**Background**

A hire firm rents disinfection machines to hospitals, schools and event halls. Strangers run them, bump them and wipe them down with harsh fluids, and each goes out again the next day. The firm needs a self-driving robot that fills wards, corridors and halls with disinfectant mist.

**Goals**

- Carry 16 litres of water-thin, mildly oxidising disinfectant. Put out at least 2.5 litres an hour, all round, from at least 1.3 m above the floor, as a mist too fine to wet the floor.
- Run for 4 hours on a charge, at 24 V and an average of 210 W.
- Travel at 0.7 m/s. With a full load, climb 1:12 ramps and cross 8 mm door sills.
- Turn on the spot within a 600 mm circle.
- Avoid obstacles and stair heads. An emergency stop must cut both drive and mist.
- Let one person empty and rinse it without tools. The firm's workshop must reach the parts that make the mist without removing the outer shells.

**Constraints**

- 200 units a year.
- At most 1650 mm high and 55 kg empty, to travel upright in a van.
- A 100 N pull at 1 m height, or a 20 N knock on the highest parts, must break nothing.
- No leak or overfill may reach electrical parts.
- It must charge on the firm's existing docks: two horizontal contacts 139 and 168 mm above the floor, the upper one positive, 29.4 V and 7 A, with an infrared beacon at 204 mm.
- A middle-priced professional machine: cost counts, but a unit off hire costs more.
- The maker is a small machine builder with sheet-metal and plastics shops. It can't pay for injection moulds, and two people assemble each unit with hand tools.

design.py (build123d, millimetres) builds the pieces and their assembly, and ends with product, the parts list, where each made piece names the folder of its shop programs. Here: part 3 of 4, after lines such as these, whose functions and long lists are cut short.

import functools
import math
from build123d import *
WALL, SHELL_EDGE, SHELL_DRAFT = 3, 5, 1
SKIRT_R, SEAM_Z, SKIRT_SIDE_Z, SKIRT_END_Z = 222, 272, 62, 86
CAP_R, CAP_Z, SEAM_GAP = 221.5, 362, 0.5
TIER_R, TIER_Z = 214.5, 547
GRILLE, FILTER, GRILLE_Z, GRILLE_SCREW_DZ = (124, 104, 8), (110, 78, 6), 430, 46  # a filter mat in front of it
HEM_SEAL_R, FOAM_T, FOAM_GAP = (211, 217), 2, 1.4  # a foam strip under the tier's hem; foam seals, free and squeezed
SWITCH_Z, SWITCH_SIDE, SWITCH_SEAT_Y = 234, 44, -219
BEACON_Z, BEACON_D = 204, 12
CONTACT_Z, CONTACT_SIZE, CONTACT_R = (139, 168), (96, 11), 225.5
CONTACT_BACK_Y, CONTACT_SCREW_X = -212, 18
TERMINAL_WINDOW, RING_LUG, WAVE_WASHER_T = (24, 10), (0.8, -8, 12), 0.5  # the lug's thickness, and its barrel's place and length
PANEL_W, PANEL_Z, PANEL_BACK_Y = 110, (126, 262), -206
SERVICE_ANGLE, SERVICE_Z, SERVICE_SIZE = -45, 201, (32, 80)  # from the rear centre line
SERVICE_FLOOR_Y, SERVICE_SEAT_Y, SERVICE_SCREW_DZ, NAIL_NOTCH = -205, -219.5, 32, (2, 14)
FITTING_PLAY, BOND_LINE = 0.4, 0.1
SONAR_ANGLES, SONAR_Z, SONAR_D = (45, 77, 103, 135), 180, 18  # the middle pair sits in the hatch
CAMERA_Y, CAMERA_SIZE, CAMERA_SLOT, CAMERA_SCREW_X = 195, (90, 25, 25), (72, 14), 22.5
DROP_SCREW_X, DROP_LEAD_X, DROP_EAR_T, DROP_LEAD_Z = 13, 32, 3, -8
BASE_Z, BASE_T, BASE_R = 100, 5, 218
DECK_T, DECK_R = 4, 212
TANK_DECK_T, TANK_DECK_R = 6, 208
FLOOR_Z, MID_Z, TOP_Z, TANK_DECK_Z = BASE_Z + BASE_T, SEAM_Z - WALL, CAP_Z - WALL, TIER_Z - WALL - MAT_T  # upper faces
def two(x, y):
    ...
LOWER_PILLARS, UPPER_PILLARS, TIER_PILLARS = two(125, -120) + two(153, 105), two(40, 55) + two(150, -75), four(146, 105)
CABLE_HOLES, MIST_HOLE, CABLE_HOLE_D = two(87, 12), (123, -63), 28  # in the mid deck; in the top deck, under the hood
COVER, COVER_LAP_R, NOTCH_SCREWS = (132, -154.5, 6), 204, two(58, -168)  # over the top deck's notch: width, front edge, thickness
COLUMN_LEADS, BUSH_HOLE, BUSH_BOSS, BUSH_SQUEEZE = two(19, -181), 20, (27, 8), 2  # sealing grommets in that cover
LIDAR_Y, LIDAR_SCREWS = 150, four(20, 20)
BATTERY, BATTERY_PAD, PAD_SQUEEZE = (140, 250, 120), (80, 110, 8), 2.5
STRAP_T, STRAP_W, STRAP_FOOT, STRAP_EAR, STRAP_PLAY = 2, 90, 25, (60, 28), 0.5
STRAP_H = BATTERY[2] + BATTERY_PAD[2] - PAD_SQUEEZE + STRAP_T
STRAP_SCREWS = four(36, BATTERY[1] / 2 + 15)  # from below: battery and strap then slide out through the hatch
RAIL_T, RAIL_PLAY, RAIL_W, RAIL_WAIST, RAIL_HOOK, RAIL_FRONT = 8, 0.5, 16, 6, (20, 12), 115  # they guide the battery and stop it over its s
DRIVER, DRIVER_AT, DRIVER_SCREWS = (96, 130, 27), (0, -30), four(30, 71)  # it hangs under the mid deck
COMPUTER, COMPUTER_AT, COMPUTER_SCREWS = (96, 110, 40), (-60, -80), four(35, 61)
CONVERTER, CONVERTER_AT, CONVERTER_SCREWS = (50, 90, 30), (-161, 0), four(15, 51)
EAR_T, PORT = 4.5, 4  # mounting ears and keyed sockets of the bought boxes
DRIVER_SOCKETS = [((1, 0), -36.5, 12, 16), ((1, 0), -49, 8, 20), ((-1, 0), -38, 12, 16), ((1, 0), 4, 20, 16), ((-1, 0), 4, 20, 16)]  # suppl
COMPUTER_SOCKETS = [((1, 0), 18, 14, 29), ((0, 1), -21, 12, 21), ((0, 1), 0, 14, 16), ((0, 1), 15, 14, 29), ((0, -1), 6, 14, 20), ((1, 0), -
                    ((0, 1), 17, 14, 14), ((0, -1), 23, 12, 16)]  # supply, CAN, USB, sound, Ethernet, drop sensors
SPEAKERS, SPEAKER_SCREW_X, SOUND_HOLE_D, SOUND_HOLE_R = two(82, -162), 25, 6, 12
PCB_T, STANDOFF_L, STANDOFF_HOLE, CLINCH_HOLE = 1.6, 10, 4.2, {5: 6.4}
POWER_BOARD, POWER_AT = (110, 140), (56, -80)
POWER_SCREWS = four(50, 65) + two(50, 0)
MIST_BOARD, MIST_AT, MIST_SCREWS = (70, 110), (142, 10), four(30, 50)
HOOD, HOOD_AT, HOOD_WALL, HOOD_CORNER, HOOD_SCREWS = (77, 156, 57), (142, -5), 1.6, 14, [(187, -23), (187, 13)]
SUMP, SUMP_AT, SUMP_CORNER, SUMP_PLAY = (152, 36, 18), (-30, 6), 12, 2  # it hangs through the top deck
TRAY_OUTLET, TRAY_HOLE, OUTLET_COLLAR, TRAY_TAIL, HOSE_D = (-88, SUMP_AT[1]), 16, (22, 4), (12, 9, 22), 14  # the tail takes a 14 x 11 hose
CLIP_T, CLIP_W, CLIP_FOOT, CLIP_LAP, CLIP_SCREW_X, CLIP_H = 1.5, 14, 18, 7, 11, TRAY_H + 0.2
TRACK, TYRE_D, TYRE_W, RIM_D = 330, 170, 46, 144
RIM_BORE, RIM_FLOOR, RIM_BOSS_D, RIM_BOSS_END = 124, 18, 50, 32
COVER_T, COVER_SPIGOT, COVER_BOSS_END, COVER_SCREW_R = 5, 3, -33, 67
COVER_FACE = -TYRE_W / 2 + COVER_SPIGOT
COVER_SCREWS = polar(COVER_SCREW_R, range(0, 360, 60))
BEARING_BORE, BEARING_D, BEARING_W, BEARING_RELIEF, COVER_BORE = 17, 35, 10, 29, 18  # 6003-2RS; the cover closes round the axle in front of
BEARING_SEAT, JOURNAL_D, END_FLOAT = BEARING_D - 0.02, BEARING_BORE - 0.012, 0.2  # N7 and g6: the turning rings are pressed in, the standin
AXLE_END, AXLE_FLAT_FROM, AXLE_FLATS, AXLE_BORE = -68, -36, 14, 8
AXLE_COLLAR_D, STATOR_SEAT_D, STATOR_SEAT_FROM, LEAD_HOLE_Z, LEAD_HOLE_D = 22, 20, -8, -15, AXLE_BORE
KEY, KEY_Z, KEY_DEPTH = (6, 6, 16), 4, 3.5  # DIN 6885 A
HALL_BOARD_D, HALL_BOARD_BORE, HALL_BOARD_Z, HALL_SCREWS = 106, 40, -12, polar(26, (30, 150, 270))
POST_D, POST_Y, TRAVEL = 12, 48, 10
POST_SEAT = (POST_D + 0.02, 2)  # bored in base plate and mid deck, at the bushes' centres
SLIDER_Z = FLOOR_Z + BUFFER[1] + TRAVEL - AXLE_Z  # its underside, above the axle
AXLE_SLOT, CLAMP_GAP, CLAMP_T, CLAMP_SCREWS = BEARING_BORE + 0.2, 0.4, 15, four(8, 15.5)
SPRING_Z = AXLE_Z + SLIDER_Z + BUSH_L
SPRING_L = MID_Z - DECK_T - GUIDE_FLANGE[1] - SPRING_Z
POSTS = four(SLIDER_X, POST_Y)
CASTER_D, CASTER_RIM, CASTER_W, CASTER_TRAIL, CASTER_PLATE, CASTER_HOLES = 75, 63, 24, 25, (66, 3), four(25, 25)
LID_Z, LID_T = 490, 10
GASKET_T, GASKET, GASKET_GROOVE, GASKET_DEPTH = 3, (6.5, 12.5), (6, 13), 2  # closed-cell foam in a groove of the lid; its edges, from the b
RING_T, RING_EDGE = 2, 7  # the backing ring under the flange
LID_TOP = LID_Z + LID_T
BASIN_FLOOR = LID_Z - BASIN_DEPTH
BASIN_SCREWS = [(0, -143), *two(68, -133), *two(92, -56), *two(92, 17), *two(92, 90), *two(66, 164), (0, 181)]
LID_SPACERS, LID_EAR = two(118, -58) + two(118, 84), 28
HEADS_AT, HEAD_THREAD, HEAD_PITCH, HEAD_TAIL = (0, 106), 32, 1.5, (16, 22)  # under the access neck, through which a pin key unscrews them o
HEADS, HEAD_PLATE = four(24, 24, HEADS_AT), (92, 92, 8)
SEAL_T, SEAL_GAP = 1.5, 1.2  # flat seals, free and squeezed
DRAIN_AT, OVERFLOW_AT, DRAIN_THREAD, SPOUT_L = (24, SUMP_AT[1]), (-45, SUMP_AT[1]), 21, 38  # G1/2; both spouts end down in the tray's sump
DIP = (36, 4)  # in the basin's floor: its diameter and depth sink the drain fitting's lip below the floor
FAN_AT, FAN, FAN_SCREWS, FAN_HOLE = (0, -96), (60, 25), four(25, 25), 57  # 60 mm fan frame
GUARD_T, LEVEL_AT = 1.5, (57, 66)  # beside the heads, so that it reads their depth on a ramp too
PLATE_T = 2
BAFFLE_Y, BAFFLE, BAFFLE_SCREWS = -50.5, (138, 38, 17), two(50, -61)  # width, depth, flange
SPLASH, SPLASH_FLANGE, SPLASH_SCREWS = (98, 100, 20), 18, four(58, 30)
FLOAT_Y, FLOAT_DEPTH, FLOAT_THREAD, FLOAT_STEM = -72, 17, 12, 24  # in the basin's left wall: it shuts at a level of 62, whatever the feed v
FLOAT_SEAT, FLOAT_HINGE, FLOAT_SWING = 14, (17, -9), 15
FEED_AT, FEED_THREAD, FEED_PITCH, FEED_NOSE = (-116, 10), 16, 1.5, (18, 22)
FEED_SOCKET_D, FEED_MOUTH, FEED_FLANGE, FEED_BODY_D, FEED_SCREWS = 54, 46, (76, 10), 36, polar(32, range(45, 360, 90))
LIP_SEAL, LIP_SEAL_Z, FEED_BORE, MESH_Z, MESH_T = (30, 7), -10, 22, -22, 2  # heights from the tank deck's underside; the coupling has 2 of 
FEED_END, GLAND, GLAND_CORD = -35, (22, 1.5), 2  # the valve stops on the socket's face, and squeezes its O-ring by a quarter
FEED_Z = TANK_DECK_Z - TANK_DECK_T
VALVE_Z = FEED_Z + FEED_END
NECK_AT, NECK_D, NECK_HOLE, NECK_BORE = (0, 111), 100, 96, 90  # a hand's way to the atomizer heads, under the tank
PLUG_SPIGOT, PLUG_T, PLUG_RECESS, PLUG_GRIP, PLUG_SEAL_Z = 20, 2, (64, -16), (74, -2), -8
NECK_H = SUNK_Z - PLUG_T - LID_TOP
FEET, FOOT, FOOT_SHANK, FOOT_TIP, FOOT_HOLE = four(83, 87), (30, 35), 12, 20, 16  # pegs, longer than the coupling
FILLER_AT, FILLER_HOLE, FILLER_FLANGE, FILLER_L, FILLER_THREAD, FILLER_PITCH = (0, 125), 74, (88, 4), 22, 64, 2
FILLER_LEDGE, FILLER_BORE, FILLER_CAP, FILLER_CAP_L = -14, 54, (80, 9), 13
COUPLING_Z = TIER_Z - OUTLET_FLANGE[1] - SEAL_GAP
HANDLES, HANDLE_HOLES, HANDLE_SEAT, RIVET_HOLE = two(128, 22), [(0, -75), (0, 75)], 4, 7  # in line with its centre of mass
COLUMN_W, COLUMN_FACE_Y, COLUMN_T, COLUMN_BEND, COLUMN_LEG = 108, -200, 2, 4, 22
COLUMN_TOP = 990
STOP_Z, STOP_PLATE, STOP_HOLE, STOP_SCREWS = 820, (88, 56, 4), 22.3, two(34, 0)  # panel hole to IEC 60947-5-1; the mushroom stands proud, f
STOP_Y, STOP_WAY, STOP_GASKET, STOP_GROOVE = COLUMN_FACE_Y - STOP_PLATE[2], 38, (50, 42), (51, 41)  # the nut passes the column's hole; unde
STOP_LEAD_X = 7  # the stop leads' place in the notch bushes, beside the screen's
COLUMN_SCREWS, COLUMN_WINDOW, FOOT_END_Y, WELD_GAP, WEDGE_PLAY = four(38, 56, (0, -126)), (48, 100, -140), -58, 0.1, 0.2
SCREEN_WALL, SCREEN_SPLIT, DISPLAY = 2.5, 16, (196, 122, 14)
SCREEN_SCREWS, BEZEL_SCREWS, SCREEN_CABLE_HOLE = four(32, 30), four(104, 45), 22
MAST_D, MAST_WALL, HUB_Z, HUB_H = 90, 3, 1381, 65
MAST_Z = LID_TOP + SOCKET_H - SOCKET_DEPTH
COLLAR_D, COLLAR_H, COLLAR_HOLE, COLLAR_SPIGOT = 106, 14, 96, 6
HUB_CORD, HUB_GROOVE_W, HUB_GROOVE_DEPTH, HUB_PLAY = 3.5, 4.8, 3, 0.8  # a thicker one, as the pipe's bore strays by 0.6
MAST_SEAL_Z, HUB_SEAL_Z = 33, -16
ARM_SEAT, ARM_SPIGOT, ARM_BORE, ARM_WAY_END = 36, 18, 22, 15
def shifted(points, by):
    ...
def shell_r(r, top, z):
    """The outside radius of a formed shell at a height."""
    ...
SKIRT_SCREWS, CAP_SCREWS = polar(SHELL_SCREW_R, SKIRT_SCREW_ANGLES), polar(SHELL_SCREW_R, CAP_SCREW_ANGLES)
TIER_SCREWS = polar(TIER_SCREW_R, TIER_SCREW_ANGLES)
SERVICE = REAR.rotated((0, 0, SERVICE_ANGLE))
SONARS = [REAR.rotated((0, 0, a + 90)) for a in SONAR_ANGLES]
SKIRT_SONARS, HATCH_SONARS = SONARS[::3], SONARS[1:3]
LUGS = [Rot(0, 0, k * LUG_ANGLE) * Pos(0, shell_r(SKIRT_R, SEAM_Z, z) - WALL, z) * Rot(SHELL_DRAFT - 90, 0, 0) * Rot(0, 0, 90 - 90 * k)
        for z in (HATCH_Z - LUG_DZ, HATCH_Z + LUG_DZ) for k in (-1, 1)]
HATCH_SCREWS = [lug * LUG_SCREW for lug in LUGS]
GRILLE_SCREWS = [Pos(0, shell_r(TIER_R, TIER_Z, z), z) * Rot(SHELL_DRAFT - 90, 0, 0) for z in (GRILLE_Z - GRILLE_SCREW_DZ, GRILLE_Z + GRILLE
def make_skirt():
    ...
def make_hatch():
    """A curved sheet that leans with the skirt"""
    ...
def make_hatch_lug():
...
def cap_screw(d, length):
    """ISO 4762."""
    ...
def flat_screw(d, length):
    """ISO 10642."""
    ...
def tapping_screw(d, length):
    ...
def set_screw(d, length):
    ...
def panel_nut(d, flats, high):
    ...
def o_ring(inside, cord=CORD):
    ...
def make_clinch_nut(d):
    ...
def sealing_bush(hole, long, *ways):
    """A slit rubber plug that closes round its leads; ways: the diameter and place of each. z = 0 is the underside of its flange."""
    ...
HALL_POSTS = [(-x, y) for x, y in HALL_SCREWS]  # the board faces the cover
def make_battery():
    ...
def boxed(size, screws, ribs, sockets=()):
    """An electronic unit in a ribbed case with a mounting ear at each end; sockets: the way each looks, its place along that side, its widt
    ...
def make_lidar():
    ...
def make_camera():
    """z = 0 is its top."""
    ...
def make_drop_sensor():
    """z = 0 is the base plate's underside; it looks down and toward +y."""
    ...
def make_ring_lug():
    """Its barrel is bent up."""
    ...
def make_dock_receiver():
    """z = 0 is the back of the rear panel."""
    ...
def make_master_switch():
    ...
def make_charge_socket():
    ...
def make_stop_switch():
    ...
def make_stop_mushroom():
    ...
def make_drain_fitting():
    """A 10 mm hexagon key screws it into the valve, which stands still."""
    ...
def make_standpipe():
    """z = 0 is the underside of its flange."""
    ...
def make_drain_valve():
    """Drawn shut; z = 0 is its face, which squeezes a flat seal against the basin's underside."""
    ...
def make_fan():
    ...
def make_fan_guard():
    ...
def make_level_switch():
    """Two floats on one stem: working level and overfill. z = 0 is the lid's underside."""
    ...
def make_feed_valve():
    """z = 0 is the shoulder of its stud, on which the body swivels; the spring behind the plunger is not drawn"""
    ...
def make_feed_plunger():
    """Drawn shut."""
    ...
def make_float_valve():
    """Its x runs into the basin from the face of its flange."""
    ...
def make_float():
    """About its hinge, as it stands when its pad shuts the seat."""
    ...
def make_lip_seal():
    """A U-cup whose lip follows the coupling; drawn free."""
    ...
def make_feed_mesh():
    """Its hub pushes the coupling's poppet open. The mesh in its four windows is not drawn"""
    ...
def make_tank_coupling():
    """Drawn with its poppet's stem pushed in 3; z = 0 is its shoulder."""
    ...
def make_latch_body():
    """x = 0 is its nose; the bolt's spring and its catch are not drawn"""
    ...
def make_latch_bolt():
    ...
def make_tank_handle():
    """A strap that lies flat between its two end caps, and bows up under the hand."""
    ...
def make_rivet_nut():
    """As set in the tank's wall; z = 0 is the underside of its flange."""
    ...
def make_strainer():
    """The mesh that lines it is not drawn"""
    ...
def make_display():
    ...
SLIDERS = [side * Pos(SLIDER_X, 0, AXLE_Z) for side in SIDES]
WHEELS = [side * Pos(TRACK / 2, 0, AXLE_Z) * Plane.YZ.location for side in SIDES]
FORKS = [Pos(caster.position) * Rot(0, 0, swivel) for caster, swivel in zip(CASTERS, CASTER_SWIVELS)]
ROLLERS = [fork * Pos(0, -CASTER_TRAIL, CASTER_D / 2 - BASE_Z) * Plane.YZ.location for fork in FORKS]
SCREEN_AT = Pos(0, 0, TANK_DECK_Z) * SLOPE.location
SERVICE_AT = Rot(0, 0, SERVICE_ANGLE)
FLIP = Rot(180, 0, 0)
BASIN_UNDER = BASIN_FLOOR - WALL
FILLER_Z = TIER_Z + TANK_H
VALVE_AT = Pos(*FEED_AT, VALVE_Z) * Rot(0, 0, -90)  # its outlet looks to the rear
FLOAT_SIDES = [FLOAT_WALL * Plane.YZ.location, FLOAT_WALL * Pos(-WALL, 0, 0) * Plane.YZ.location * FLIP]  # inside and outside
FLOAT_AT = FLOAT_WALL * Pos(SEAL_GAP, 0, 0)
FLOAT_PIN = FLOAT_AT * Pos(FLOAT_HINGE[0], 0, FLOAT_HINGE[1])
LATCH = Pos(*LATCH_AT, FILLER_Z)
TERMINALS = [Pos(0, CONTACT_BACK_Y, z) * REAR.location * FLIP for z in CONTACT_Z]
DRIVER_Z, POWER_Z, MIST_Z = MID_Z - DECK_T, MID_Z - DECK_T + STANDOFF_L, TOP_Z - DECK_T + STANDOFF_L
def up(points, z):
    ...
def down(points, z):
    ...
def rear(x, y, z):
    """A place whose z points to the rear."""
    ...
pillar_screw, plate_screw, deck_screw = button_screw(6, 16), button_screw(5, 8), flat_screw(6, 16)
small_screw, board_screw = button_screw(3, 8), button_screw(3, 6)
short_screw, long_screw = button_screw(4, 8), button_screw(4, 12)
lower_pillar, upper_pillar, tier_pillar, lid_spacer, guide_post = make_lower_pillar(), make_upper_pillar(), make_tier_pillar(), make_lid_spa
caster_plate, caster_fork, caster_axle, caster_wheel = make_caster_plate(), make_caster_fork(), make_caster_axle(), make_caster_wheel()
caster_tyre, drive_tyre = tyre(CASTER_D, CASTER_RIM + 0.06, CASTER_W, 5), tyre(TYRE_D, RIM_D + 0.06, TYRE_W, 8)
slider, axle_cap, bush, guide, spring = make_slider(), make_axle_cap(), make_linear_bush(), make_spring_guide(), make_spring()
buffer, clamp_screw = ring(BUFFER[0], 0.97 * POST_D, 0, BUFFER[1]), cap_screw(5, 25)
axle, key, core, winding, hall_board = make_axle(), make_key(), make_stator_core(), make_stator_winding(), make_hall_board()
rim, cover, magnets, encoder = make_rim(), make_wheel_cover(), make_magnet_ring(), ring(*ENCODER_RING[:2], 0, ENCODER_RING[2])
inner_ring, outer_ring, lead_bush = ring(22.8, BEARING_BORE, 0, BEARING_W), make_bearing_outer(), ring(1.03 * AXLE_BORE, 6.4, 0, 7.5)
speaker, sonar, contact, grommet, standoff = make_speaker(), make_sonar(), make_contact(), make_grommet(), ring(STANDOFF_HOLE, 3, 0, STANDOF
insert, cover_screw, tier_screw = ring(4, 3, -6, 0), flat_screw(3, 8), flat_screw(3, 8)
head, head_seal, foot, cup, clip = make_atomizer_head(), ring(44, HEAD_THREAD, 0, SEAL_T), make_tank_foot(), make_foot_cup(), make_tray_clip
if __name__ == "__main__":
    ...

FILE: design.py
    drop_sensor, ring_lug, wave_washer, notch_bush = make_drop_sensor(), make_ring_lug(), ring(9, 4.3, 0, WAVE_WASHER_T), sealing_bush(BUSH_HOLE, DECK_T + 1, (4, (0, 0)), (3, (STOP_LEAD_X, 0)))
    socket_screw, notch_screw, clip_screw, float_seal = flat_screw(4, 16), button_screw(4, 10), button_screw(4, 6), ring(21, FLOAT_THREAD, 0, SEAL_T)
    fan_screw, spacer_screw, spacer_washer, column_screw = cap_screw(4, 35), button_screw(6, 20), ring(18, 6.4, 0, 1.6), button_screw(6, 12)
    hatch_lug, thread_seal, drain_seal, basin_screw = make_hatch_lug(), ring(22, FEED_THREAD, 0, SEAL_T), ring(29, DRAIN_THREAD, 0, SEAL_T), button_screw(4, 14)
    rail = make_battery_rail()
    handle, rivet_nut, handle_screw = make_tank_handle(), make_rivet_nut(), button_screw(5, 16)
    clinch_nut, screen_screw, bezel_screw, arm = make_clinch_nut(5), button_screw(5, 10), tapping_screw(2.9, 13), make_nozzle_arm()
    bearings = [wheel * Pos(0, 0, z) for wheel in WHEELS for z in (COVER_FACE - BEARING_W - END_FLOAT, RIM_FLOOR)]
    service_screws = [SERVICE_Z + k * SERVICE_SCREW_DZ for k in (-1, 1)]
    seal_z = BASIN_FLOOR + SEAL_GAP

    assembly = Compound(children=[
        Pos(0, 0, BASE_Z) * make_base_plate(),  # Base plate-1
        Pos(0, 0, MID_Z - DECK_T) * make_mid_deck(),  # Mid deck-1
        Pos(0, 0, TOP_Z - DECK_T) * make_top_deck(),  # Top deck-1
        Pos(0, 0, TANK_DECK_Z - TANK_DECK_T) * make_tank_deck(),  # Tank deck-1
        *[at * lower_pillar for at in up(LOWER_PILLARS, FLOOR_Z)],  # Lower pillar
        *[at * upper_pillar for at in up(UPPER_PILLARS, MID_Z)],  # Upper pillar
        *[at * tier_pillar for at in up(TIER_PILLARS, TOP_Z)],  # Tier pillar
        *[at * guide_post for at in up(POSTS, FLOOR_Z - POST_SEAT[1])],  # Guide post
        *[at * pillar_screw for at in down(LOWER_PILLARS + POSTS, BASE_Z) + up(LOWER_PILLARS + POSTS, MID_Z)],  # Pillar screw
        *[at * pillar_screw for at in down(UPPER_PILLARS, MID_Z - DECK_T) + up(UPPER_PILLARS, TOP_Z) + down(TIER_PILLARS, TOP_Z - DECK_T)],  # Pillar screw
        *[at * deck_screw for at in up(TIER_PILLARS + LID_SPACERS, TANK_DECK_Z)],  # Deck screw
        Pos(0, 0, MID_Z) * make_bulkhead(),  # Bulkhead-1
        *[at * grommet for at in up(CABLE_HOLES, MID_Z - DECK_T)],  # Grommet
        Pos(*MIST_HOLE, TOP_Z) * sealing_bush(CABLE_HOLE_D, DECK_T + 1, (5.5, (0, 0)), (3, (-8, 0))),  # Deck bush-1
        Pos(0, 0, TOP_Z) * make_notch_cover(),  # Notch cover-1
        *[at * notch_bush for at in up(COLUMN_LEADS, TOP_Z + BUSH_BOSS[1])],  # Notch bush
        *[at * notch_screw for at in up(NOTCH_SCREWS, TOP_Z + COVER[2])],  # Notch screw
        Pos(0, 0, TOP_Z) * make_drip_tray(),  # Drip tray-1
        Pos(*TRAY_OUTLET, TOP_Z - SUMP[2]) * make_tray_outlet(),  # Tray outlet-1
        *[at * clip for at in CLIPS],  # Tray clip
        *[at * clip_screw for at in up(CLIP_SCREWS, TOP_Z + CLIP_T)],  # Clip screw

        *[at * caster_plate for at in CASTERS],  # Caster plate
        *[at * caster_fork for at in FORKS],  # Caster fork
        *[at * caster_axle for at in ROLLERS],  # Caster axle
        *[at * caster_wheel for at in ROLLERS],  # Caster wheel
        *[at * caster_tyre for at in ROLLERS],  # Caster tyre
        *[at * plate_screw for at in down(CASTER_SCREWS, BASE_Z - CASTER_PLATE[1])],  # Plate screw

        *[at * slider for at in SLIDERS],  # Slider
        *[at * Pos(0, y, SLIDER_Z) * bush for at in SLIDERS for y in (-POST_Y, POST_Y)],  # Linear bush
        *[at * Pos(0, 0, -AXLE_FLATS / 2 - CLAMP_T) * axle_cap for at in SLIDERS],  # Axle cap
        *[at * hole * clamp_screw for at in SLIDERS for hole in down(CLAMP_SCREWS, -AXLE_FLATS / 2 - CLAMP_T)],  # Clamp screw
        *[at * buffer for at in up(POSTS, FLOOR_Z) + up(POSTS, SPRING_Z + TRAVEL)],  # Buffer
        *[at * guide for at in up(POSTS, SPRING_Z + SPRING_L)],  # Spring guide
        *[at * spring for at in up(POSTS, SPRING_Z)],  # Spring
        *[at * axle for at in WHEELS],  # Axle
        *[at * Pos(0, STATOR_SEAT_D / 2 - KEY_DEPTH, KEY_Z) * Rot(-90, 0, 0) * key for at in WHEELS],  # Key
        *[at * hole * lead_bush for at in WHEELS for hole in (Pos(0, 0, AXLE_END - 1), rear(0, AXLE_COLLAR_D / 2 + 0.3, LEAD_HOLE_Z))],  # Lead bush
        *[at * core for at in WHEELS],  # Stator core
        *[at * winding for at in WHEELS],  # Stator winding
        *[at * Pos(0, 0, HALL_BOARD_Z) * Rot(0, 180, 0) * hall_board for at in WHEELS],  # Hall board
        *[at * hole * board_screw for at in WHEELS for hole in down(HALL_POSTS, HALL_BOARD_Z - PCB_T)],  # Board screw
        *[at * inner_ring for at in bearings],  # Bearing inner
        *[at * outer_ring for at in bearings],  # Bearing outer
        *[at * rim for at in WHEELS],  # Rim
        *[at * magnets for at in WHEELS],  # Magnet ring
        *[at * drive_tyre for at in WHEELS],  # Tyre
        *[at * cover for at in WHEELS],  # Wheel cover
        *[at * Pos(0, 0, COVER_FACE) * encoder for at in WHEELS],  # Encoder ring
        *[at * hole * long_screw for at in WHEELS for hole in down(COVER_SCREWS, -TYRE_W / 2 - COVER_T)],  # Cover screw

        Pos(0, 0, FLOOR_Z) * make_battery(),  # Battery-1
        Pos(0, 0, FLOOR_Z + STRAP_H - STRAP_T - BATTERY_PAD[2]) * make_battery_pad(),  # Battery pad-1
        Pos(0, 0, FLOOR_Z) * make_battery_strap(),  # Battery strap-1
        *[at * clinch_nut for at in up(STRAP_SCREWS, FLOOR_Z + STRAP_T)],  # Strap nut
        *[at * screen_screw for at in down(STRAP_SCREWS, BASE_Z)],  # Strap screw
        *[at * rail for at in (Pos(0, 0, FLOOR_Z + RAIL_T) * Rot(0, 180, 0), Pos(0, 0, FLOOR_Z))],  # Battery rail
        *[at * long_screw for at in up(BASE_M4, FLOOR_Z + RAIL_T)],  # Rail screw
        Pos(*DRIVER_AT, DRIVER_Z) * FLIP * boxed(DRIVER, DRIVER_SCREWS, 9, DRIVER_SOCKETS),  # Motor driver-1
        Pos(*COMPUTER_AT, MID_Z) * boxed(COMPUTER, COMPUTER_SCREWS, 9, COMPUTER_SOCKETS),  # Computer-1
        Pos(*CONVERTER_AT, TOP_Z) * boxed(CONVERTER, CONVERTER_SCREWS, 6),  # Converter-1
        *[at * short_screw for at in down(shifted(DRIVER_SCREWS, DRIVER_AT), DRIVER_Z - EAR_T) + up(shifted(COMPUTER_SCREWS, COMPUTER_AT), MID_Z + EAR_T)],  # Unit screw
        *[at * short_screw for at in up(shifted(CONVERTER_SCREWS, CONVERTER_AT) + HOOD_SCREWS, TOP_Z + EAR_T)],  # Unit screw
        Pos(*POWER_AT, POWER_Z) * make_power_board(),  # Power board-1
        Pos(*MIST_AT, MIST_Z) * make_mist_board(),  # Mist board-1
        Pos(0, 0, TOP_Z) * make_board_hood(),  # Board hood-1
        *[at * standoff for at in up(shifted(POWER_SCREWS, POWER_AT), MID_Z - DECK_T) + up(shifted(MIST_SCREWS, MIST_AT), TOP_Z - DECK_T)],  # Standoff
        *[at * board_screw for at in up(shifted(POWER_SCREWS, POWER_AT), POWER_Z + PCB_T) + up(shifted(MIST_SCREWS, MIST_AT), MIST_Z + PCB_T)],  # Board screw
        *[at * speaker for at in up(SPEAKERS, FLOOR_Z)],  # Speaker
        Pos(0, LIDAR_Y, MID_Z) * make_lidar(),  # Lidar-1
        Pos(0, CAMERA_Y, TOP_Z - DECK_T) * make_camera(),  # Depth camera-1
        *[at * small_screw for at in up(SPEAKER_SCREWS, FLOOR_Z + EAR_T) + down(shifted(LIDAR_SCREWS, (0, LIDAR_Y)), MID_Z - DECK_T)],  # Sensor screw
        *[at * small_screw for at in up(CAMERA_SCREWS, TOP_Z)],  # Sensor screw
        *[at * drop_sensor for at in DROPS],  # Drop sensor
        *[at * small_screw for at in down(DROP_SCREWS, BASE_Z - DROP_EAR_T)],  # Sensor screw
        *[at * lead_bush for at in up(DROP_HOLES, BASE_Z - 1)],  # Lead bush

        Location() * make_skirt(),  # Skirt-1
        Location() * make_hatch(),  # Hatch-1
        *[at * hatch_lug for at in LUGS],  # Hatch lug
        *[at * Pos(0, 0, -WALL) * insert for at in HATCH_SCREWS],  # Hatch insert
        *[at * cover_screw for at in HATCH_SCREWS],  # Hatch screw
        Location() * make_base_cap(),  # Base cap-1
        Pos(0, 0, SEAM_Z + BOND_LINE) * make_slot_liner(),  # Slot liner-1
        Location() * make_tier(),  # Tier-1
        Pos(0, 0, TANK_DECK_Z) * make_deck_seal(),  # Deck seal-1
        Pos(0, 0, CAP_Z) * ring(2 * HEM_SEAL_R[1], 2 * HEM_SEAL_R[0], 0, FOAM_T),  # Hem seal-1
        Location() * make_air_grille(),  # Air grille-1
        Location() * on_tier(FILTER, 3),  # Air filter-1
        *[at * Pos(0, 0, GRILLE[2]) * bezel_screw for at in GRILLE_SCREWS],  # Grille screw
        *[at * short_screw for at in up(SKIRT_SCREWS, SEAM_Z) + up(CAP_SCREWS, CAP_Z)],  # Shell screw
        *[at * tier_screw for at in up(TIER_SCREWS, TIER_Z)],  # Flush screw
        *[side.location * Pos(0, SONAR_Z, shell_r(SKIRT_R, SEAM_Z, SONAR_Z - 12)) * sonar for side in SONARS],  # Sonar
        Location() * make_rear_panel(),  # Rear panel-1
        *[Pos(0, 0, z) * contact for z in CONTACT_Z],  # Contact
        *[rear(x, PANEL_BACK_Y, z) * FLIP * long_screw for level in CONTACT_Z for x, z in two(CONTACT_SCREW_X, level)],  # Contact screw
        *[at * ring_lug for at in TERMINALS],  # Ring lug
        *[at * Pos(0, 0, RING_LUG[0]) * wave_washer for at in TERMINALS],  # Terminal washer
        *[at * Pos(0, 0, RING_LUG[0] + WAVE_WASHER_T) * short_screw for at in TERMINALS],  # Terminal screw
        rear(0, PANEL_BACK_Y, BEACON_Z) * make_dock_receiver(),  # Dock receiver-1
        rear(0, SWITCH_SEAT_Y + 1, SWITCH_Z) * make_master_switch(),  # Master switch-1
        rear(0, PANEL_BACK_Y, SWITCH_Z) * FLIP * panel_nut(30, 36, 6),  # Master switch nut-1
        SERVICE_AT * make_service_box(),  # Service box-1
        SERVICE_AT * make_service_cover(),  # Service cover-1
        *[SERVICE_AT * rear(0, SERVICE_SEAT_Y, z) * insert for z in service_screws],  # Insert
        *[SERVICE_AT * rear(0, -SERVICE_HEAD, z) * cover_screw for z in service_screws],  # Flush screw
        SERVICE_AT * rear(0, SERVICE_FLOOR_Y, SERVICE_Z) * make_charge_socket(),  # Charge socket-1
        SERVICE_AT * rear(0, SERVICE_FLOOR_Y + 3, SERVICE_Z) * FLIP * panel_nut(16, 19, 3),  # Charge socket nut-1
        rear(0, COLUMN_FACE_Y, STOP_Z) * make_stop_plate(),  # Stop plate-1
        rear(0, COLUMN_FACE_Y, STOP_Z) * Pos(0, 0, FOAM_GAP - FOAM_T) * make_stop_gasket(),  # Stop gasket-1
        *[rear(x, COLUMN_FACE_Y + COLUMN_T, STOP_Z) * FLIP * clinch_nut for x, _ in STOP_SCREWS],  # Stop plate nut
        *[rear(x, STOP_Y, STOP_Z) * screen_screw for x, _ in STOP_SCREWS],  # Stop plate screw
        rear(0, STOP_Y, STOP_Z) * make_stop_switch(),  # Stop switch-1
        rear(0, STOP_Y, STOP_Z) * make_stop_mushroom(),  # Stop button-1
        rear(0, COLUMN_FACE_Y, STOP_Z) * FLIP * panel_nut(22, 27, 5),  # Stop switch nut-1

        Pos(0, 0, LID_Z) * make_basin(),  # Basin-1
        Pos(0, 0, LID_Z + GASKET_DEPTH - GASKET_T) * make_basin_gasket(),  # Basin gasket-1
        Pos(0, 0, LID_Z - WALL - RING_T) * make_basin_ring(),  # Basin ring-1
        Pos(0, 0, LID_Z) * make_basin_lid(),  # Basin lid-1
        *[at * basin_screw for at in down(BASIN_SCREWS, LID_Z - WALL - RING_T)],  # Basin screw
        *[at * lid_spacer for at in up(LID_SPACERS, LID_TOP)],  # Lid spacer
        *[at * spacer_washer for at in down(LID_SPACERS, LID_Z)],  # Spacer washer
        *[at * spacer_screw for at in down(LID_SPACERS, LID_Z - 1.6)],  # Spacer screw
        *[at * head for at in up(HEADS, seal_z)],  # Atomizer head
        *[at * head_seal for at in up(HEADS, BASIN_FLOOR)],  # Head seal
        Pos(0, 0, BASIN_UNDER - HEAD_PLATE[2]) * make_head_plate(),  # Head plate-1
        Pos(*DRAIN_AT, seal_z - DIP[1]) * make_drain_fitting(),  # Drain fitting-1
        *[at * drain_seal for at in up([DRAIN_AT], BASIN_FLOOR - DIP[1]) + up([OVERFLOW_AT], BASIN_FLOOR) + down([DRAIN_AT], BASIN_UNDER - DIP[1])],  # Drain seal
        Pos(*OVERFLOW_AT, seal_z) * make_standpipe(),  # Standpipe-1
        Pos(*OVERFLOW_AT, BASIN_UNDER) * FLIP * panel_nut(DRAIN_THREAD, 27, 6),  # Standpipe nut-1
        Pos(*DRAIN_AT, BASIN_UNDER - DIP[1] - SEAL_GAP) * Rot(0, 0, -90) * make_drain_valve(),  # Drain valve-1
        Pos(0, 0, LID_Z) * make_baffle(),  # Baffle-1
        Pos(0, 0, LID_Z) * make_splash_plate(),  # Splash plate-1
        *[at * long_screw for at in down(BAFFLE_SCREWS + SPLASH_SCREWS, LID_Z - PLATE_T)],  # Baffle screw
        Pos(*FAN_AT, LID_TOP) * make_fan(),  # Fan-1
        Pos(*FAN_AT, LID_TOP + FAN[1]) * make_fan_guard(),  # Fan guard-1
        *[at * fan_screw for at in up(shifted(FAN_SCREWS, FAN_AT), LID_TOP + FAN[1] + GUARD_T)],  # Fan screw
        Pos(*LEVEL_AT, LID_Z) * make_level_switch(),  # Level switch-1
        Pos(*FEED_AT, FEED_Z) * make_feed_socket(),  # Feed socket-1
        *[at * socket_screw for at in up(shifted(FEED_SCREWS, FEED_AT), TANK_DECK_Z)],  # Socket screw
        Pos(*FEED_AT, FEED_Z + LIP_SEAL_Z) * make_lip_seal(),  # Feed seal-1
        Pos(*FEED_AT, FEED_Z + MESH_Z) * make_feed_mesh(),  # Feed mesh-1
        Pos(*FEED_AT, VALVE_Z + GLAND[1] / 2) * o_ring(FEED_THREAD, GLAND_CORD),  # Valve seal-1
        VALVE_AT * make_feed_valve(),  # Feed valve-1
        VALVE_AT * make_feed_plunger(),  # Feed plunger-1
        FLOAT_AT * make_float_valve(),  # Float valve-1
        FLOAT_PIN * Rot(0, FLOAT_SWING, 0) * make_float(),  # Float-1
        *[at * float_seal for at in FLOAT_SIDES],  # Float valve seal
        FLOAT_SIDES[1] * Pos(0, 0, SEAL_GAP) * panel_nut(FLOAT_THREAD, 17, 5),  # Float valve nut-1
        *[at * cup for at in up(FEET, TANK_DECK_Z)],  # Foot cup
        Pos(*NECK_AT, LID_TOP) * make_access_neck(),  # Access neck-1
        Pos(*NECK_AT, LID_TOP + NECK_H) * make_access_plug(),  # Access plug-1
        Pos(*NECK_AT, LID_TOP + NECK_H + PLUG_SEAL_Z) * o_ring(84, HUB_CORD),  # Plug seal-1
        Pos(0, 0, LID_TOP) * make_mast_socket(),  # Mast socket-1
        Pos(0, 0, LID_TOP + MAST_SEAL_Z) * o_ring(89),  # Mast seal-1

        Pos(0, 0, TIER_Z) * make_tank(),  # Tank-1
        *[at * foot for at in up(FEET, TIER_Z)],  # Tank foot
        Pos(*FEED_AT, TIER_Z) * make_outlet_boss(),  # Outlet boss-1
        Pos(*FEED_AT, COUPLING_Z) * make_tank_coupling(),  # Tank coupling-1
        Pos(*FEED_AT, COUPLING_Z + SEAL_GAP) * FLIP * thread_seal,  # Thread seal-1
        Pos(*FILLER_AT, FILLER_Z) * make_filler_neck(),  # Filler neck-1
        Pos(*FILLER_AT, FILLER_Z + FILLER_LEDGE) * make_strainer(),  # Strainer-1
        Pos(*FILLER_AT, FILLER_Z + FILLER_FLANGE[1]) * make_filler_cap(),  # Filler cap-1

        *[at * handle for at in up(HANDLES, FILLER_Z)],  # Tank handle
        LATCH * make_latch_body(),  # Latch body-1
        LATCH * make_latch_bolt(),  # Latch bolt-1
        *[at * rivet_nut for at in up(HANDLE_SCREWS, FILLER_Z)],  # Rivet nut
        *[at * handle_screw for at in up(HANDLE_SCREWS, FILLER_Z + HANDLE_SEAT)],  # Handle screw

        Pos(0, 0, TANK_DECK_Z) * make_column_wrap(),  # Column wrap-1
        Pos(0, 0, TANK_DECK_Z) * make_column_face(),  # Column face-1
        Pos(0, 0, TANK_DECK_Z) * make_column_top(),  # Column top-1
        Pos(0, 0, TANK_DECK_Z) * make_column_foot(),  # Column foot-1
        *[at * column_screw for at in down(COLUMN_SCREWS, TANK_DECK_Z - TANK_DECK_T)],  # Column screw
        *[SCREEN_AT * at * clinch_nut for at in down(SCREEN_SCREWS, -COLUMN_T)],  # Clinch nut
        SCREEN_AT * make_screen_back(),  # Screen back-1
        SCREEN_AT * make_screen_bezel(),  # Screen bezel-1
        SCREEN_AT * Pos(0, 0, DISPLAY_Z) * make_display(),  # Display-1
        SCREEN_AT * Pos(0, 0, DISPLAY_Z + DISPLAY[2]) * make_glass_gasket(),  # Glass gasket-1
        SCREEN_AT * Pos(0, 0, SCREEN_SPLIT - FOAM_GAP) * make_screen_gasket(),  # Screen gasket-1
        SCREEN_AT * Pos(0, 0, 5) * sealing_bush(SCREEN_CABLE_HOLE, 5, *[(4, (x / 5, 0)) for x, _ in COLUMN_LEADS]),  # Screen bush-1
        *[SCREEN_AT * at * screen_screw for at in up(SCREEN_SCREWS, 5)],  # Screen screw
        *[SCREEN_AT * at * bezel_screw for at in down(BEZEL_SCREWS, SCREEN_SPLIT - 3)],  # Bezel screw

        Pos(0, 0, MAST_Z) * make_mast(),  # Mast-1
        Pos(0, 0, COLUMN_TOP) * make_mast_collar(),  # Mast collar-1
        rear(0, MAST_D / 2 + 8, COLUMN_TOP + COLLAR_H / 2) * FLIP * set_screw(4, 8),  # Mast screw-1
        Pos(0, 0, HUB_Z) * make_nozzle_hub(),  # Nozzle hub-1
        Pos(0, 0, HUB_Z + HUB_SEAL_Z) * o_ring(78, HUB_CORD),  # Hub seal-1
        *[Pos(0, 0, HUB_Z) * way.location * Pos(0, 0, ARM_SEAT) * arm for way in ARM_WAYS],  # Nozzle arm
    ])

    WHITE, GREY, BLACK, ALUMINIUM = "#f1f2f4 plastic", "#aeb1bf plastic", "black plastic", "aluminium"
    WHITE_PAINT, BLACK_PAINT = "#f1f2f4 paint", "black paint"
    UP, DOWN, FRONT, BACK = [0, 0, 1], [0, 0, -1], [0, 1, 0], [0, -1, 0]

    def made(material, finish, **more):
        return {"material": material, "finish": finish, **more}

    def unit(name, material, finish, grams, *threads):
        return {"bought": name, "material": material, "finish": finish, "grams": grams, **({"threads": list(threads)} if threads else {})}

    def thread(male, d, pitch, z0, z1, at=(0, 0)):
        return {"male": male, "d": d, "pitch": pitch, "from": [*at, z0], "to": [*at, z1]}

    def copies(name, first, last=None):
        """Name-1 to Name-first, or Name-first to Name-last."""
        return [f"{name}-{k}" for k in (range(first, last + 1) if last else range(1, first + 1))]

    def each(k, *names):
        return [f"{name}-{k}" for name in names]

    def put(names, way=None, travel=30, **more):
        return {"put": [names] if isinstance(names, str) else names, **({"from": list(way), "travel": travel} if way else {}), **more}

    def group(name, *steps):
        return {"group": name, "steps": list(steps)}

    def way_of(place, sign=1):
        return [round(sign * v, 5) for v in Plane(place).z_dir]

    def spot(place):
        return [round(v, 3) for v in place.position]

    MOTOR = "frameless outer-rotor BLDC motor kit 124 x 20, 27 slots, 30 poles, 24 V 150 W, 5 N m"
    CASTER = "swivel plate castor 75 x 24, polyurethane tyre, 60 kg"
    STOP = "emergency stop button 22 mm, latching, two NC contacts 24 V 3 A"
    MASTER = "master switch 44 x 44, latching, 32 V 40 A"
    SOCKET = "charging socket GX16, 3 poles, 32 V 7 A; the charger's plug bridges the third to minus"
    HEAD = "ultrasonic atomizer head 1.7 MHz, 20 mm disc, 34 V 35 W, 0.7 l/h, with dry-run cut-out and plug"
    DRAIN = "direct-acting solenoid valve G1/2 with a plain spout, normally closed, 12 V 5 W"
    FEED = "direct-acting solenoid valve with a swivel stud M16 x 1.5 and a push-in socket for 6 mm tube, 2.5 mm seat, FKM pad, normally closed, 12 V 2 W"
    FLOAT = "side-entry float valve M12 with a push-in socket for 6 mm tube, 3.2 mm seat, FKM pad"
    STANDPIPE = "overflow standpipe G1/2, 70 mm, with back nut"
    BOLT = "spring bolt 8 mm, 10 mm stroke, with a knob that catches open"
    BEARING = "sealed ball bearing 6003-2RS, 17 x 35 x 10"

    pieces = {
        "Base plate": made("mild steel S235", BLACK_PAINT),
        "Mid deck": made("mild steel S235", BLACK_PAINT),
        "Top deck": made("mild steel S235", BLACK_PAINT),
        "Tank deck": made("aluminium 5052-H32", ALUMINIUM),
        "Lower pillar": made("aluminium 6061-T6", ALUMINIUM),
        "Upper pillar": made("aluminium 6061-T6", ALUMINIUM),
        "Tier pillar": made("aluminium 6061-T6", ALUMINIUM),
        "Lid spacer": made("aluminium 6061-T6", ALUMINIUM),
        "Guide post": made("hardened shaft steel", "steel"),
        "Bulkhead": made("steel DC01", BLACK_PAINT),
        "Battery strap": made("steel DC01", "zinc steel"),
        "Battery pad": made("foam", "black foam"),
        "Battery rail": made("acetal (POM)", WHITE),
        "Board hood": made("PA12", WHITE),
        "Drip tray": made("ABS", BLACK),
        "Tray outlet": made("PVC", "dark grey plastic"),
        "Tray clip": made("stainless steel 304", "steel"),
        "Notch cover": made("PA12", BLACK),
        "Slider": made("aluminium 6061-T6", "black anodised aluminium"),
        "Axle cap": made("mild steel S235", "zinc steel"),
        "Spring guide": made("acetal (POM)", WHITE),
        "Spring": made("spring steel", "blackened steel"),
        "Axle": made("alloy steel 42CrMo4", "blackened steel"),
        "Rim": made("aluminium 6061-T6", ALUMINIUM),
        "Wheel cover": made("aluminium 6061-T6", "black anodised aluminium"),
        "Hall board": made("FR4", "green plastic"),
        "Power board": made("FR4", "green plastic"),
        "Mist board": made("FR4", "green plastic"),
        "Skirt": made("ABS", WHITE),
        "Hatch": made("ABS", WHITE),
        "Hatch lug": made("PA12", WHITE),
        "Base cap": made("ABS", WHITE),
        "Slot liner": made("ABS", BLACK),
        "Tier": made("ABS", GREY),
        "Deck seal": made("rubber EPDM", "black rubber"),
        "Air grille": made("PA12", "#aeb1bf paint"),
        "Rear panel": made("PA12", BLACK),
        "Contact": made("brass C360", "nickel"),
        "Service box": made("PA12", WHITE),
        "Service cover": made("PA12", WHITE_PAINT),
        "Stop plate": made("PA12", "#f0c020 paint"),
        "Stop gasket": made("foam", "black foam"),
        "Basin": made("HDPE", WHITE),
        "Basin gasket": made("foam", "black foam"),
        "Basin ring": made("stainless steel 316", "steel"),
        "Basin lid": made("PVC", "dark grey plastic"),
        "Head plate": made("PVC", "dark grey plastic", threads=[thread(False, HEAD_THREAD, HEAD_PITCH, 0, HEAD_PLATE[2], at) for at in HEADS]),
        "Baffle": made("PP", WHITE),
        "Splash plate": made("PP", WHITE),
        "Feed socket": made("PVC", "dark grey plastic"),
        "Mast socket": made("PVC", "dark grey plastic"),
        "Access neck": made("PVC", "dark grey plastic"),
        "Access plug": made("PVC", "dark grey plastic"),
        "Tank": made("HDPE", GREY),
        "Tank foot": made("HDPE", GREY),
        "Foot cup": made("PVC", "dark grey plastic"),
        "Outlet boss": made("HDPE", GREY),
        "Filler neck": made("HDPE", GREY, threads=[thread(False, FILLER_THREAD, FILLER_PITCH, FILLER_FLANGE[1], FILLER_LEDGE + 4)]),
        "Filler cap": made("HDPE", WHITE, threads=[thread(True, FILLER_THREAD, FILLER_PITCH, -4, -FILLER_CAP_L)]),
        "Column wrap": made("aluminium 5052-H32", WHITE_PAINT),
        "Column face": made("aluminium 5052-H32", WHITE_PAINT),
        "Column top": made("aluminium 5052-H32", WHITE_PAINT),
        "Column foot": made("aluminium 5052-H32", WHITE_PAINT),
        "Screen back": made("PA12", WHITE_PAINT),
        "Screen bezel": made("PA12", WHITE_PAINT),
        "Screen gasket": made("foam", "black foam"),
        "Glass gasket": made("foam", "black foam"),
        "Mast": made("PVC", WHITE),
        "Mast collar": made("PVC", WHITE),
        "Nozzle hub": made("PVC", WHITE),
        "Nozzle arm": made("PVC", WHITE),
    }
    for name, piece in pieces.items():
        piece["folder"] = name.lower().replace(" ", "_")
    # Screws in metal are set with thread locker, those in the basin's lid with thread sealant; neither is drawn
    pieces |= {
        "Pillar screw": {"bought": "ISO7380 M6x16"},
        "Deck screw": {"bought": "ISO10642 M6x16"},
        "Spacer screw": {"bought": "ISO7380 M6x20"},
        "Column screw": {"bought": "ISO7380 M6x12"},
        "Plate screw": {"bought": "ISO7380 M5x8"},
        "Screen screw": {"bought": "ISO7380 M5x10"},
        "Clamp screw": {"bought": "ISO4762 M5x25"},
        "Handle screw": {"bought": "ISO7380 M5x16", "material": "stainless steel 316"},
        "Rail screw": {"bought": "ISO7380 M4x12"},
        "Mast screw": {"bought": "ISO4026 M4x8", "material": "stainless steel 316"},
        "Cover screw": {"bought": "ISO7380 M4x12"},
        "Contact screw": {"bought": "ISO7380 M4x12"},
        "Terminal screw": {"bought": "ISO7380 M4x8"},
        "Terminal washer": {"bought": "DIN137 M4", "material": "stainless spring steel 301"},
        "Notch screw": {"bought": "ISO7380 M4x10"},
        "Clip screw": {"bought": "ISO7380 M4x6"},
        "Socket screw": {"bought": "ISO10642 M4x16", "material": "stainless steel 316"},
        "Basin screw": {"bought": "ISO7380 M4x14", "material": "stainless steel 316"},
        "Baffle screw": {"bought": "ISO7380 M4x12", "material": "stainless steel 316"},
        "Fan screw": {"bought": "ISO4762 M4x35", "material": "stainless steel 316"},
        "Shell screw": {"bought": "ISO7380 M4x8"},
        "Unit screw": {"bought": "ISO7380 M4x8"},
        "Sensor screw": {"bought": "ISO7380 M3x8"},
        "Board screw": {"bought": "ISO7380 M3x6"},
        "Flush screw": {"bought": "ISO10642 M3x8", "finish": WHITE_PAINT},
        "Bezel screw": {"bought": "TAPPING 2.9x13"},
        "Grille screw": {"bought": "TAPPING 2.9x13", "material": "stainless steel 316"},
        "Clinch nut": {"bought": "CLINCH M5"},
        "Strap nut": {"bought": "CLINCH M5"},
        "Stop plate nut": {"bought": "CLINCH M5"},
        "Stop plate screw": {"bought": "ISO7380 M5x10"},
        "Strap screw": {"bought": "ISO7380 M5x10"},
        "Standoff": {"bought": f"STANDOFF M3x{STANDOFF_L}"},
        "Insert": {"bought": "INSERT M3x6"},
        "Hatch insert": {"bought": "INSERT M3x6"},
        "Hatch screw": {"bought": "ISO10642 M3x8", "finish": WHITE_PAINT},
        "Bearing inner": unit(BEARING, "bearing steel 100Cr6", "steel", 12),
        "Bearing outer": unit(BEARING, "bearing steel 100Cr6", "steel", 27),
        "Mast seal": {"bought": "ORING 89x2.5", "material": "rubber FKM"},
        "Hub seal": {"bought": "ORING 78x3.5", "material": "rubber FKM"},
        "Plug seal": {"bought": "ORING 84x3.5", "material": "rubber FKM"},
        "Valve seal": {"bought": "ORING 16x2", "material": "rubber FKM"},
        "Feed seal": unit("lip seal 18 x 30 x 7", "rubber FKM", "black rubber", 4),
        "Float valve seal": unit("flat seal 12 x 21 x 1.5", "rubber FKM", "black rubber", 0.6),
        "Hem seal": unit("self-adhesive closed-cell foam strip 6 x 2, 1345 long", "foam", "grey foam", 3),
        "Head seal": unit("flat seal 32 x 44 x 1.5", "rubber FKM", "black rubber", 2),
        "Thread seal": unit("flat seal 16 x 22 x 1.5", "rubber FKM", "black rubber", 0.5),
        "Drain seal": unit("flat seal G1/2", "rubber FKM", "black rubber", 1),
        "Grommet": unit("cable grommet for a 28 mm hole", "rubber EPDM", "black rubber", 2),
        "Lead bush": unit("cable bush for an 8 mm hole", "silicone", "black rubber", 0.2),
        "Deck bush": unit("slit sealing grommet for two leads in a 28 mm hole", "rubber EPDM", "black rubber", 5),
        "Notch bush": unit("slit sealing grommet for leads of 4 and 3 mm in a 20 mm hole", "rubber EPDM", "black rubber", 3),
        "Screen bush": unit("slit sealing grommet for two leads in a 22 mm hole", "rubber EPDM", "black rubber", 3),
        "Ring lug": unit("tinned ring lug M4 for 2.5 mm2, bent 90 degrees", "copper", "nickel", 1),
        "Air filter": unit("washable filter mat 110 x 78 x 6, 30 ppi", "foam", "black foam", 2),
        "Spacer washer": unit("large washer ISO 7093, 6.4 x 18 x 1.6", "stainless steel 316", "steel", 3),
        "Buffer": unit("rubber buffer ring 20 x 3, tight on a 12 mm shaft", "rubber NBR", "black rubber", 1),
        "Linear bush": unit("linear ball bushing LM12LUU", "bearing steel 100Cr6", "steel", 57),
        "Key": unit("parallel key DIN 6885 A 6 x 6 x 16", "steel C45", "steel", 4),
        "Stator core": unit(MOTOR, "electrical steel M270-35A", "steel", 620, *[thread(False, 3, 0.5, HALL_BOARD_Z, HALL_BOARD_Z + 7, at) for at in HALL_POSTS]),
        "Stator winding": unit(MOTOR, "copper", "copper", 260),
        "Magnet ring": unit(MOTOR, "mild steel S235", "nickel", 540),
        "Encoder ring": unit("magnetic encoder ring 84 x 72, 122 poles", "ferrite", "dark grey plastic", 18),
        "Tyre": unit("solid polyurethane tyre 170 x 46", "TPU", "black rubber", 330),
        "Caster plate": unit(CASTER, "mild steel S235", BLACK_PAINT, 150),
        "Caster fork": unit(CASTER, "mild steel S235", BLACK_PAINT, 150),
        "Caster axle": unit(CASTER, "mild steel S235", "zinc steel", 20),
        "Caster wheel": unit(CASTER, "aluminium A380", ALUMINIUM, 100),
        "Caster tyre": unit(CASTER, "TPU", "black rubber", 40),
        "Battery": unit("lithium-ion battery pack 24 V 35 Ah, 40 A, with protection board, fuse and thermistor", "ABS V0", "#2458a8 plastic", 6200),
        "Motor driver": unit("two-channel hub motor servo driver 24 V, 2 x 15 A peak, with an enable input; disabled or without supply it brakes through resistors, at 4 N m at most", "aluminium 6063-T6", "black anodised aluminium", 430),
        "Computer": unit("fanless navigation computer 12 V 12 W with inertial unit, Wi-Fi, amplifier and four sensor inputs", "aluminium 6063-T6", "dark grey paint", 520),
        "Converter": unit("step-up converter 24 V to 34 V 5 A, potted", "aluminium A380", ALUMINIUM, 290),
        "Display": unit("touch panel computer 8 inch 12 V 5 W", "glass", "#101010 plastic", 480),
        "Lidar": unit("270 degree lidar, 25 m, 5 V 2 W", "PC", BLACK, 170, *[thread(False, 3, 0.5, 0, 8, at) for at in LIDAR_SCREWS]),
        "Depth camera": unit("depth camera USB 5 V 2 W", "aluminium A380", BLACK, 75, *[thread(False, 3, 0.5, 0, -6, at) for at in two(CAMERA_SCREW_X, -8)]),
        "Sonar": unit("ultrasonic range sensor 18 mm, 5 V, with M8 socket", "ABS", BLACK, 12),
        "Drop sensor": unit("time-of-flight drop sensor, slanted 30 degrees, 5 V", "PC", BLACK, 5),
        "Dock receiver": unit("infrared dock receiver 12 mm, 5 V", "PC", BLACK, 6),
        "Speaker": unit("loudspeaker 40 mm 4 ohm 3 W", "ABS", BLACK, 45),
        "Master switch": unit(MASTER, "PA6-GF30 V0", BLACK, 60, thread(True, 30, 1.5, 0, -22)),
        "Master switch nut": unit(MASTER, "PA6-GF30 V0", BLACK, 4, thread(False, 30, 1.5, 0, 6)),
        "Charge socket": unit(SOCKET, "zinc", "nickel", 14, thread(True, 16, 1, 0, -9)),
        "Charge socket nut": unit(SOCKET, "zinc", "nickel", 2, thread(False, 16, 1, 0, 3)),
        "Stop switch": unit(STOP, "PA6-GF30 V0", "grey plastic", 35, thread(True, 22, 1, 0, -14)),
        "Stop button": unit(STOP, "PC", "#a81c24 plastic", 10),
        "Stop switch nut": unit(STOP, "PA6-GF30 V0", BLACK, 3, thread(False, 22, 1, 0, 5)),
        "Atomizer head": unit(HEAD, "PP", "grey plastic", 90, thread(True, HEAD_THREAD, HEAD_PITCH, 0, -14)),
        "Drain fitting": unit("tank outlet G1/2 with a hexagon socket", "PP", WHITE, 5, thread(True, DRAIN_THREAD, 1.814, 0, -14)),
        "Standpipe": unit(STANDPIPE, "PP", WHITE, 10, thread(True, DRAIN_THREAD, 1.814, 0, -14)),
        "Standpipe nut": unit(STANDPIPE, "PP", WHITE, 2, thread(False, DRAIN_THREAD, 1.814, 0, 6)),
        "Drain valve": unit(DRAIN, "PP", "#2458a8 plastic", 95, thread(False, DRAIN_THREAD, 1.814, 0, -12)),
        "Fan": unit("moisture-proof fan 60 x 25, 12 V 4 W", "PBT-GF30", BLACK, 70),
        "Fan guard": unit("wire finger guard 60 x 60", "stainless steel 304", "steel", 9),
        "Level switch": unit("two-point float switch M8, 5 V", "PP", WHITE, 15, thread(True, 8, 1.25, 0, LID_T + 2)),
        "Feed valve": unit(FEED, "PP", "#2458a8 plastic", 85, thread(True, FEED_THREAD, FEED_PITCH, 0, 10)),
        "Feed plunger": unit(FEED, "stainless steel 316", "steel", 10),
        "Feed mesh": unit("disc strainer 22 mm with a hub, 0.2 mm mesh", "PP", WHITE, 1),
        "Float valve": unit(FLOAT, "PP", WHITE, 5, {"male": True, "d": FLOAT_THREAD, "pitch": 1, "from": [0, 0, 0], "to": [-FLOAT_STEM, 0, 0]}),
        "Float": unit(FLOAT, "PP", WHITE, 11),
        "Float valve nut": unit(FLOAT, "PP", WHITE, 1, thread(False, FLOAT_THREAD, 1, 0, 5)),
        "Latch body": unit(BOLT, "stainless steel 316", "steel", 60),
        "Latch bolt": unit(BOLT, "stainless steel 316", "steel", 25),
        "Tank coupling": unit("coupling insert M16 x 1.5 with a stem-opened poppet", "PP", WHITE, 8, thread(True, FEED_THREAD, FEED_PITCH, 0, 10)),
        "Tank handle": unit("flat strap handle with a steel core, holes 150 apart, 40 kg", "PVC", GREY, 55),
        "Rivet nut": unit("sealed closed-end rivet nut M5", "stainless steel 316", "steel", 4, thread(False, 5, 0.8, 1, -15)) | {"set": True},
        "Strainer": unit("filler strainer 54 mm, lined with 0.3 mm mesh", "PP", WHITE, 12),
    }
    for name, piece in pieces.items():
        if name.endswith("screw"):
            piece.setdefault("material", "stainless steel 304")  # the robot drives in its own fog

    bodies = {"chassis": ["Base plate-1"], "plunger": ["Feed plunger-1"], "float": ["Float-1"], "bolt": ["Latch bolt-1"]}
    joints, joins, stops, springs, drives, order = [], [], [], [], [], [put("Base plate-1")]

    # Casters
    for k, name in enumerate(("rear", "front left", "front right", "front"), 1):
        bodies[f"{name} fork"] = each(k, "Caster fork", "Caster axle")
        bodies[f"{name} roller"] = each(k, "Caster wheel", "Caster tyre")
        joints += [{"name": f"{name} swivel", "type": "hinge", "on": "chassis", "moves": f"{name} fork", "at": spot(FORKS[k - 1]), "axis": UP},
                   {"name": f"{name} caster", "type": "hinge", "on": f"{name} fork", "moves": f"{name} roller", "at": spot(ROLLERS[k - 1]), "axis": way_of(ROLLERS[k - 1])}]
        joins.append([*each(k, "Caster tyre", "Caster wheel"), "glue"])  # the maker bonds the tyre to its core
        order.append(put(each(k, "Caster plate", "Caster fork", "Caster axle", "Caster wheel", "Caster tyre"), DOWN))
    over_wheel = {"Plate screw-7": -1, "Plate screw-9": 1}
    order += [put(name, path=[[0, 0, -12], [50 * k, 0, 0]]) for name, k in over_wheel.items()]
    order += [put([name for name in copies("Plate screw", 16) if name not in over_wheel], DOWN), put(copies("Speaker", 2), UP), put(copies("Sensor screw", 4), UP),
              put(copies("Drop sensor", 4), DOWN), put(copies("Sensor screw", 11, 18), DOWN), put(copies("Lead bush", 5, 8), DOWN),
              put(copies("Battery rail", 2), UP), put(copies("Rail screw", 4), UP),
              put(copies("Lower pillar", 4) + copies("Guide post", 4), UP), put(copies("Pillar screw", 8), DOWN), put(copies("Buffer", 4), UP, 170)]

    # Hub motors on their sprung sliders
    for k, name in enumerate(("left", "right"), 1):
        out, inward = way_of(WHEELS[k - 1]), way_of(WHEELS[k - 1], -1)
        near, far = (each(n, "Bearing inner", "Bearing outer") for n in (2 * k - 1, 2 * k))
        bushes, clamp_screws = copies("Linear bush", 2 * k - 1, 2 * k), copies("Clamp screw", 4 * k - 3, 4 * k)
        lead_bushes = copies("Lead bush", 2 * k - 1, 2 * k)
        hall_screws, cover_screws = copies("Board screw", 3 * k - 2, 3 * k), copies("Cover screw", 6 * k - 5, 6 * k)
        bodies[f"{name} slider"] = each(k, "Slider", "Axle cap", "Axle", "Key", "Stator core", "Stator winding", "Hall board") + bushes + lead_bushes + clamp_screws + hall_screws + [near[0], far[0]]
        bodies[f"{name} wheel"] = each(k, "Rim", "Magnet ring", "Tyre", "Wheel cover", "Encoder ring") + cover_screws + [near[1], far[1]]
        joints += [{"name": f"{name} suspension", "type": "slide", "on": "chassis", "moves": f"{name} slider", "at": spot(SLIDERS[k - 1]), "axis": UP, "range": [-TRAVEL, TRAVEL]},
                   {"name": f"{name} wheel", "type": "hinge", "on": f"{name} slider", "moves": f"{name} wheel", "at": spot(WHEELS[k - 1]), "axis": [-1, 0, 0]}]
        drives.append({"joint": f"{name} wheel", "by": each(k, "Stator core", "Magnet ring"), "rated": 5, "peak": 12, "speed": 540, "brake": False})
        stops += [{"joint": f"{name} suspension", "at": at, "between": [f"Linear bush-{k + 1}", f"Buffer-{n}"]} for at, n in ((-TRAVEL, k), (TRAVEL, k + 4))]
        springs += [{"copy": f"Spring-{n}", "from": [f"{name} slider", [*POSTS[n - 1], SPRING_Z]], "to": ["chassis", [*POSTS[n - 1], SPRING_Z + SPRING_L]]} for n in (k, k + 2)]
        joins += [[bush, f"Slider-{k}", "glue"] for bush in bushes]  # retaining compound
        joins += [[part, f"Axle-{k}", "press"] for part in lead_bushes]
        joins += [[near[1], f"Wheel cover-{k}", "press"], [far[1], f"Rim-{k}", "press"],
                  [*each(k, "Stator core", "Axle"), "glue"], [*each(k, "Magnet ring", "Rim"), "glue"], [*each(k, "Tyre", "Rim"), "glue"], [*each(k, "Encoder ring", "Wheel cover"), "glue"]]
        order += [group(f"{name} rotor", put(f"Rim-{k}"), put(f"Magnet ring-{k}", inward, 50), put(f"Tyre-{k}", out, 60), put(far, inward, 60)),
                  group(f"{name} cover", put(f"Wheel cover-{k}"), put(f"Encoder ring-{k}", out), put(near, out)),
                  group(f"{name} stator", put(each(k, "Stator core", "Stator winding")), put(f"Hall board-{k}", inward), put(hall_screws, inward)),
                  group(f"{name} motor", put(f"Axle-{k}"), put(lead_bushes[0], inward), put([f"Key-{k}", lead_bushes[1]], UP), put(f"@{name} stator", out, 60), put(f"@{name} rotor", out, 70),
                        put(f"@{name} cover", inward, 70), put(cover_screws, inward)),
                  group(f"{name} slider", put(f"Slider-{k}"), put(bushes, UP, 70)), put(f"@{name} slider", UP, 200), put(f"@{name} motor", DOWN, 120),
                  put(f"Axle cap-{k}", DOWN, 70), put(clamp_screws, DOWN)]
    joins += [[f"Buffer-{n}", f"Guide post-{(n - 1) % 4 + 1}", "press"] for n in range(1, 9)]
    order += [put(copies("Buffer", 5, 8), UP, 100), put(copies("Spring", 4), UP, 100), put(copies("Spring guide", 4), UP, 100)]

    # Battery, electronics and base shells
    service, screen = way_of(SERVICE.location), way_of(SCREEN_AT)
    joins += [["Battery pad-1", "Battery strap-1", "glue"], ["Rear panel-1", "Skirt-1", "glue"], ["Dock receiver-1", "Rear panel-1", "glue"],
              ["Service box-1", "Skirt-1", "glue"], ["Slot liner-1", "Skirt-1", "glue"],
              ["Tray outlet-1", "Drip tray-1", "glue"], ["Hem seal-1", "Base cap-1", "glue"], ["Deck bush-1", "Top deck-1", "press"]]
    joins += [[name, "Base plate-1", "press"] for name in copies("Lead bush", 5, 8)] + [[name, "Notch cover-1", "press"] for name in copies("Notch bush", 2)]
    joins += [[name, "Skirt-1", "glue"] for name in copies("Hatch lug", 4) + ["Sonar-1", "Sonar-4"]] + [[name, "Hatch-1", "glue"] for name in copies("Sonar", 2, 3)]
    # The knurled inserts are melted in
    joins += [[name, "Service box-1", "press"] for name in copies("Insert", 2)] + [[*each(n, "Hatch insert", "Hatch lug"), "press"] for n in range(1, 5)]
    # Standoffs and nuts are self-clinching: the sheet flows into their groove
    joins += [[f"Standoff-{n}", "Mid deck-1" if n <= 6 else "Top deck-1", "press"] for n in range(1, 11)]
    joins += [[name, "Battery strap-1", "press"] for name in copies("Strap nut", 4)] + [[name, "Column face-1", "press"] for name in copies("Stop plate nut", 2)]
    order += [
        group("mid deck", put("Mid deck-1"), put(copies("Standoff", 6), DOWN), put(copies("Grommet", 2), UP), put(copies("Upper pillar", 4), UP), put(copies("Pillar screw", 17, 20), DOWN),
              put("Lidar-1", UP), put(copies("Sensor screw", 5, 8), DOWN), put("Motor driver-1", DOWN), put(copies("Unit screw", 4), DOWN)),
        put("@mid deck", UP, 50), put(copies("Pillar screw", 9, 16), UP),  # the driver is plugged in now, from the open sides
        put(["Computer-1", "Power board-1"], UP, 100), put(copies("Unit screw", 5, 8) + copies("Board screw", 7, 12), UP),
        group("service box", put("Service box-1"), put(copies("Insert", 2) + ["Charge socket-1"], service, 40), put("Charge socket nut-1", [-v for v in service])),
        *[group(f"lug {n}", put(f"Hatch lug-{n}"), put(f"Hatch insert-{n}", way_of(screw))) for n, screw in enumerate(HATCH_SCREWS, 1)],
        group("skirt", put("Skirt-1"), *[put(f"@lug {n}", way_of(lug, -1)) for n, lug in enumerate(LUGS, 1)], put("Rear panel-1", FRONT), put(copies("Contact", 2) + ["Master switch-1"], BACK, 60),
              put(copies("Contact screw", 4) + ["Master switch nut-1", "Dock receiver-1"], FRONT, 40),
              put(copies("Ring lug", 2), FRONT), put(copies("Terminal washer", 2), FRONT), put(copies("Terminal screw", 2), FRONT), put("@service box", [-v for v in service]), put("Slot liner-1", UP),
              *[put(f"Sonar-{n}", way_of(side.location)) for n, side in zip((1, 4), SKIRT_SONARS)]),
        put("@skirt", UP, 320), put(copies("Shell screw", 6), UP),
        put("Service cover-1", service), put(copies("Flush screw", 7, 8), service), put("Bulkhead-1", UP, 100),
        group("top deck", put("Top deck-1"), put(copies("Standoff", 7, 10), DOWN), put("Deck bush-1", UP), put(copies("Tier pillar", 4), UP), put(copies("Pillar screw", 25, 28), DOWN),
              put("Depth camera-1", DOWN), put(copies("Sensor screw", 9, 10), UP)),
        put("@top deck", UP, 50), put(copies("Pillar screw", 21, 24), UP), group("tray", put("Drip tray-1"), put("Tray outlet-1", DOWN)), put("@tray", UP, 70),
        put(copies("Tray clip", 4), UP), put(copies("Clip screw", 4), UP),
        group("cap", put("Base cap-1"), put("Hem seal-1", UP)),
        put(["Converter-1", "Mist board-1"], UP, 190), put(copies("Unit screw", 9, 12) + copies("Board screw", 13, 16), UP),
        put("@cap", UP, 280), put(copies("Shell screw", 7, 12), UP), put("Notch cover-1", UP), put(copies("Notch screw", 2), UP), put(copies("Notch bush", 2), UP)]
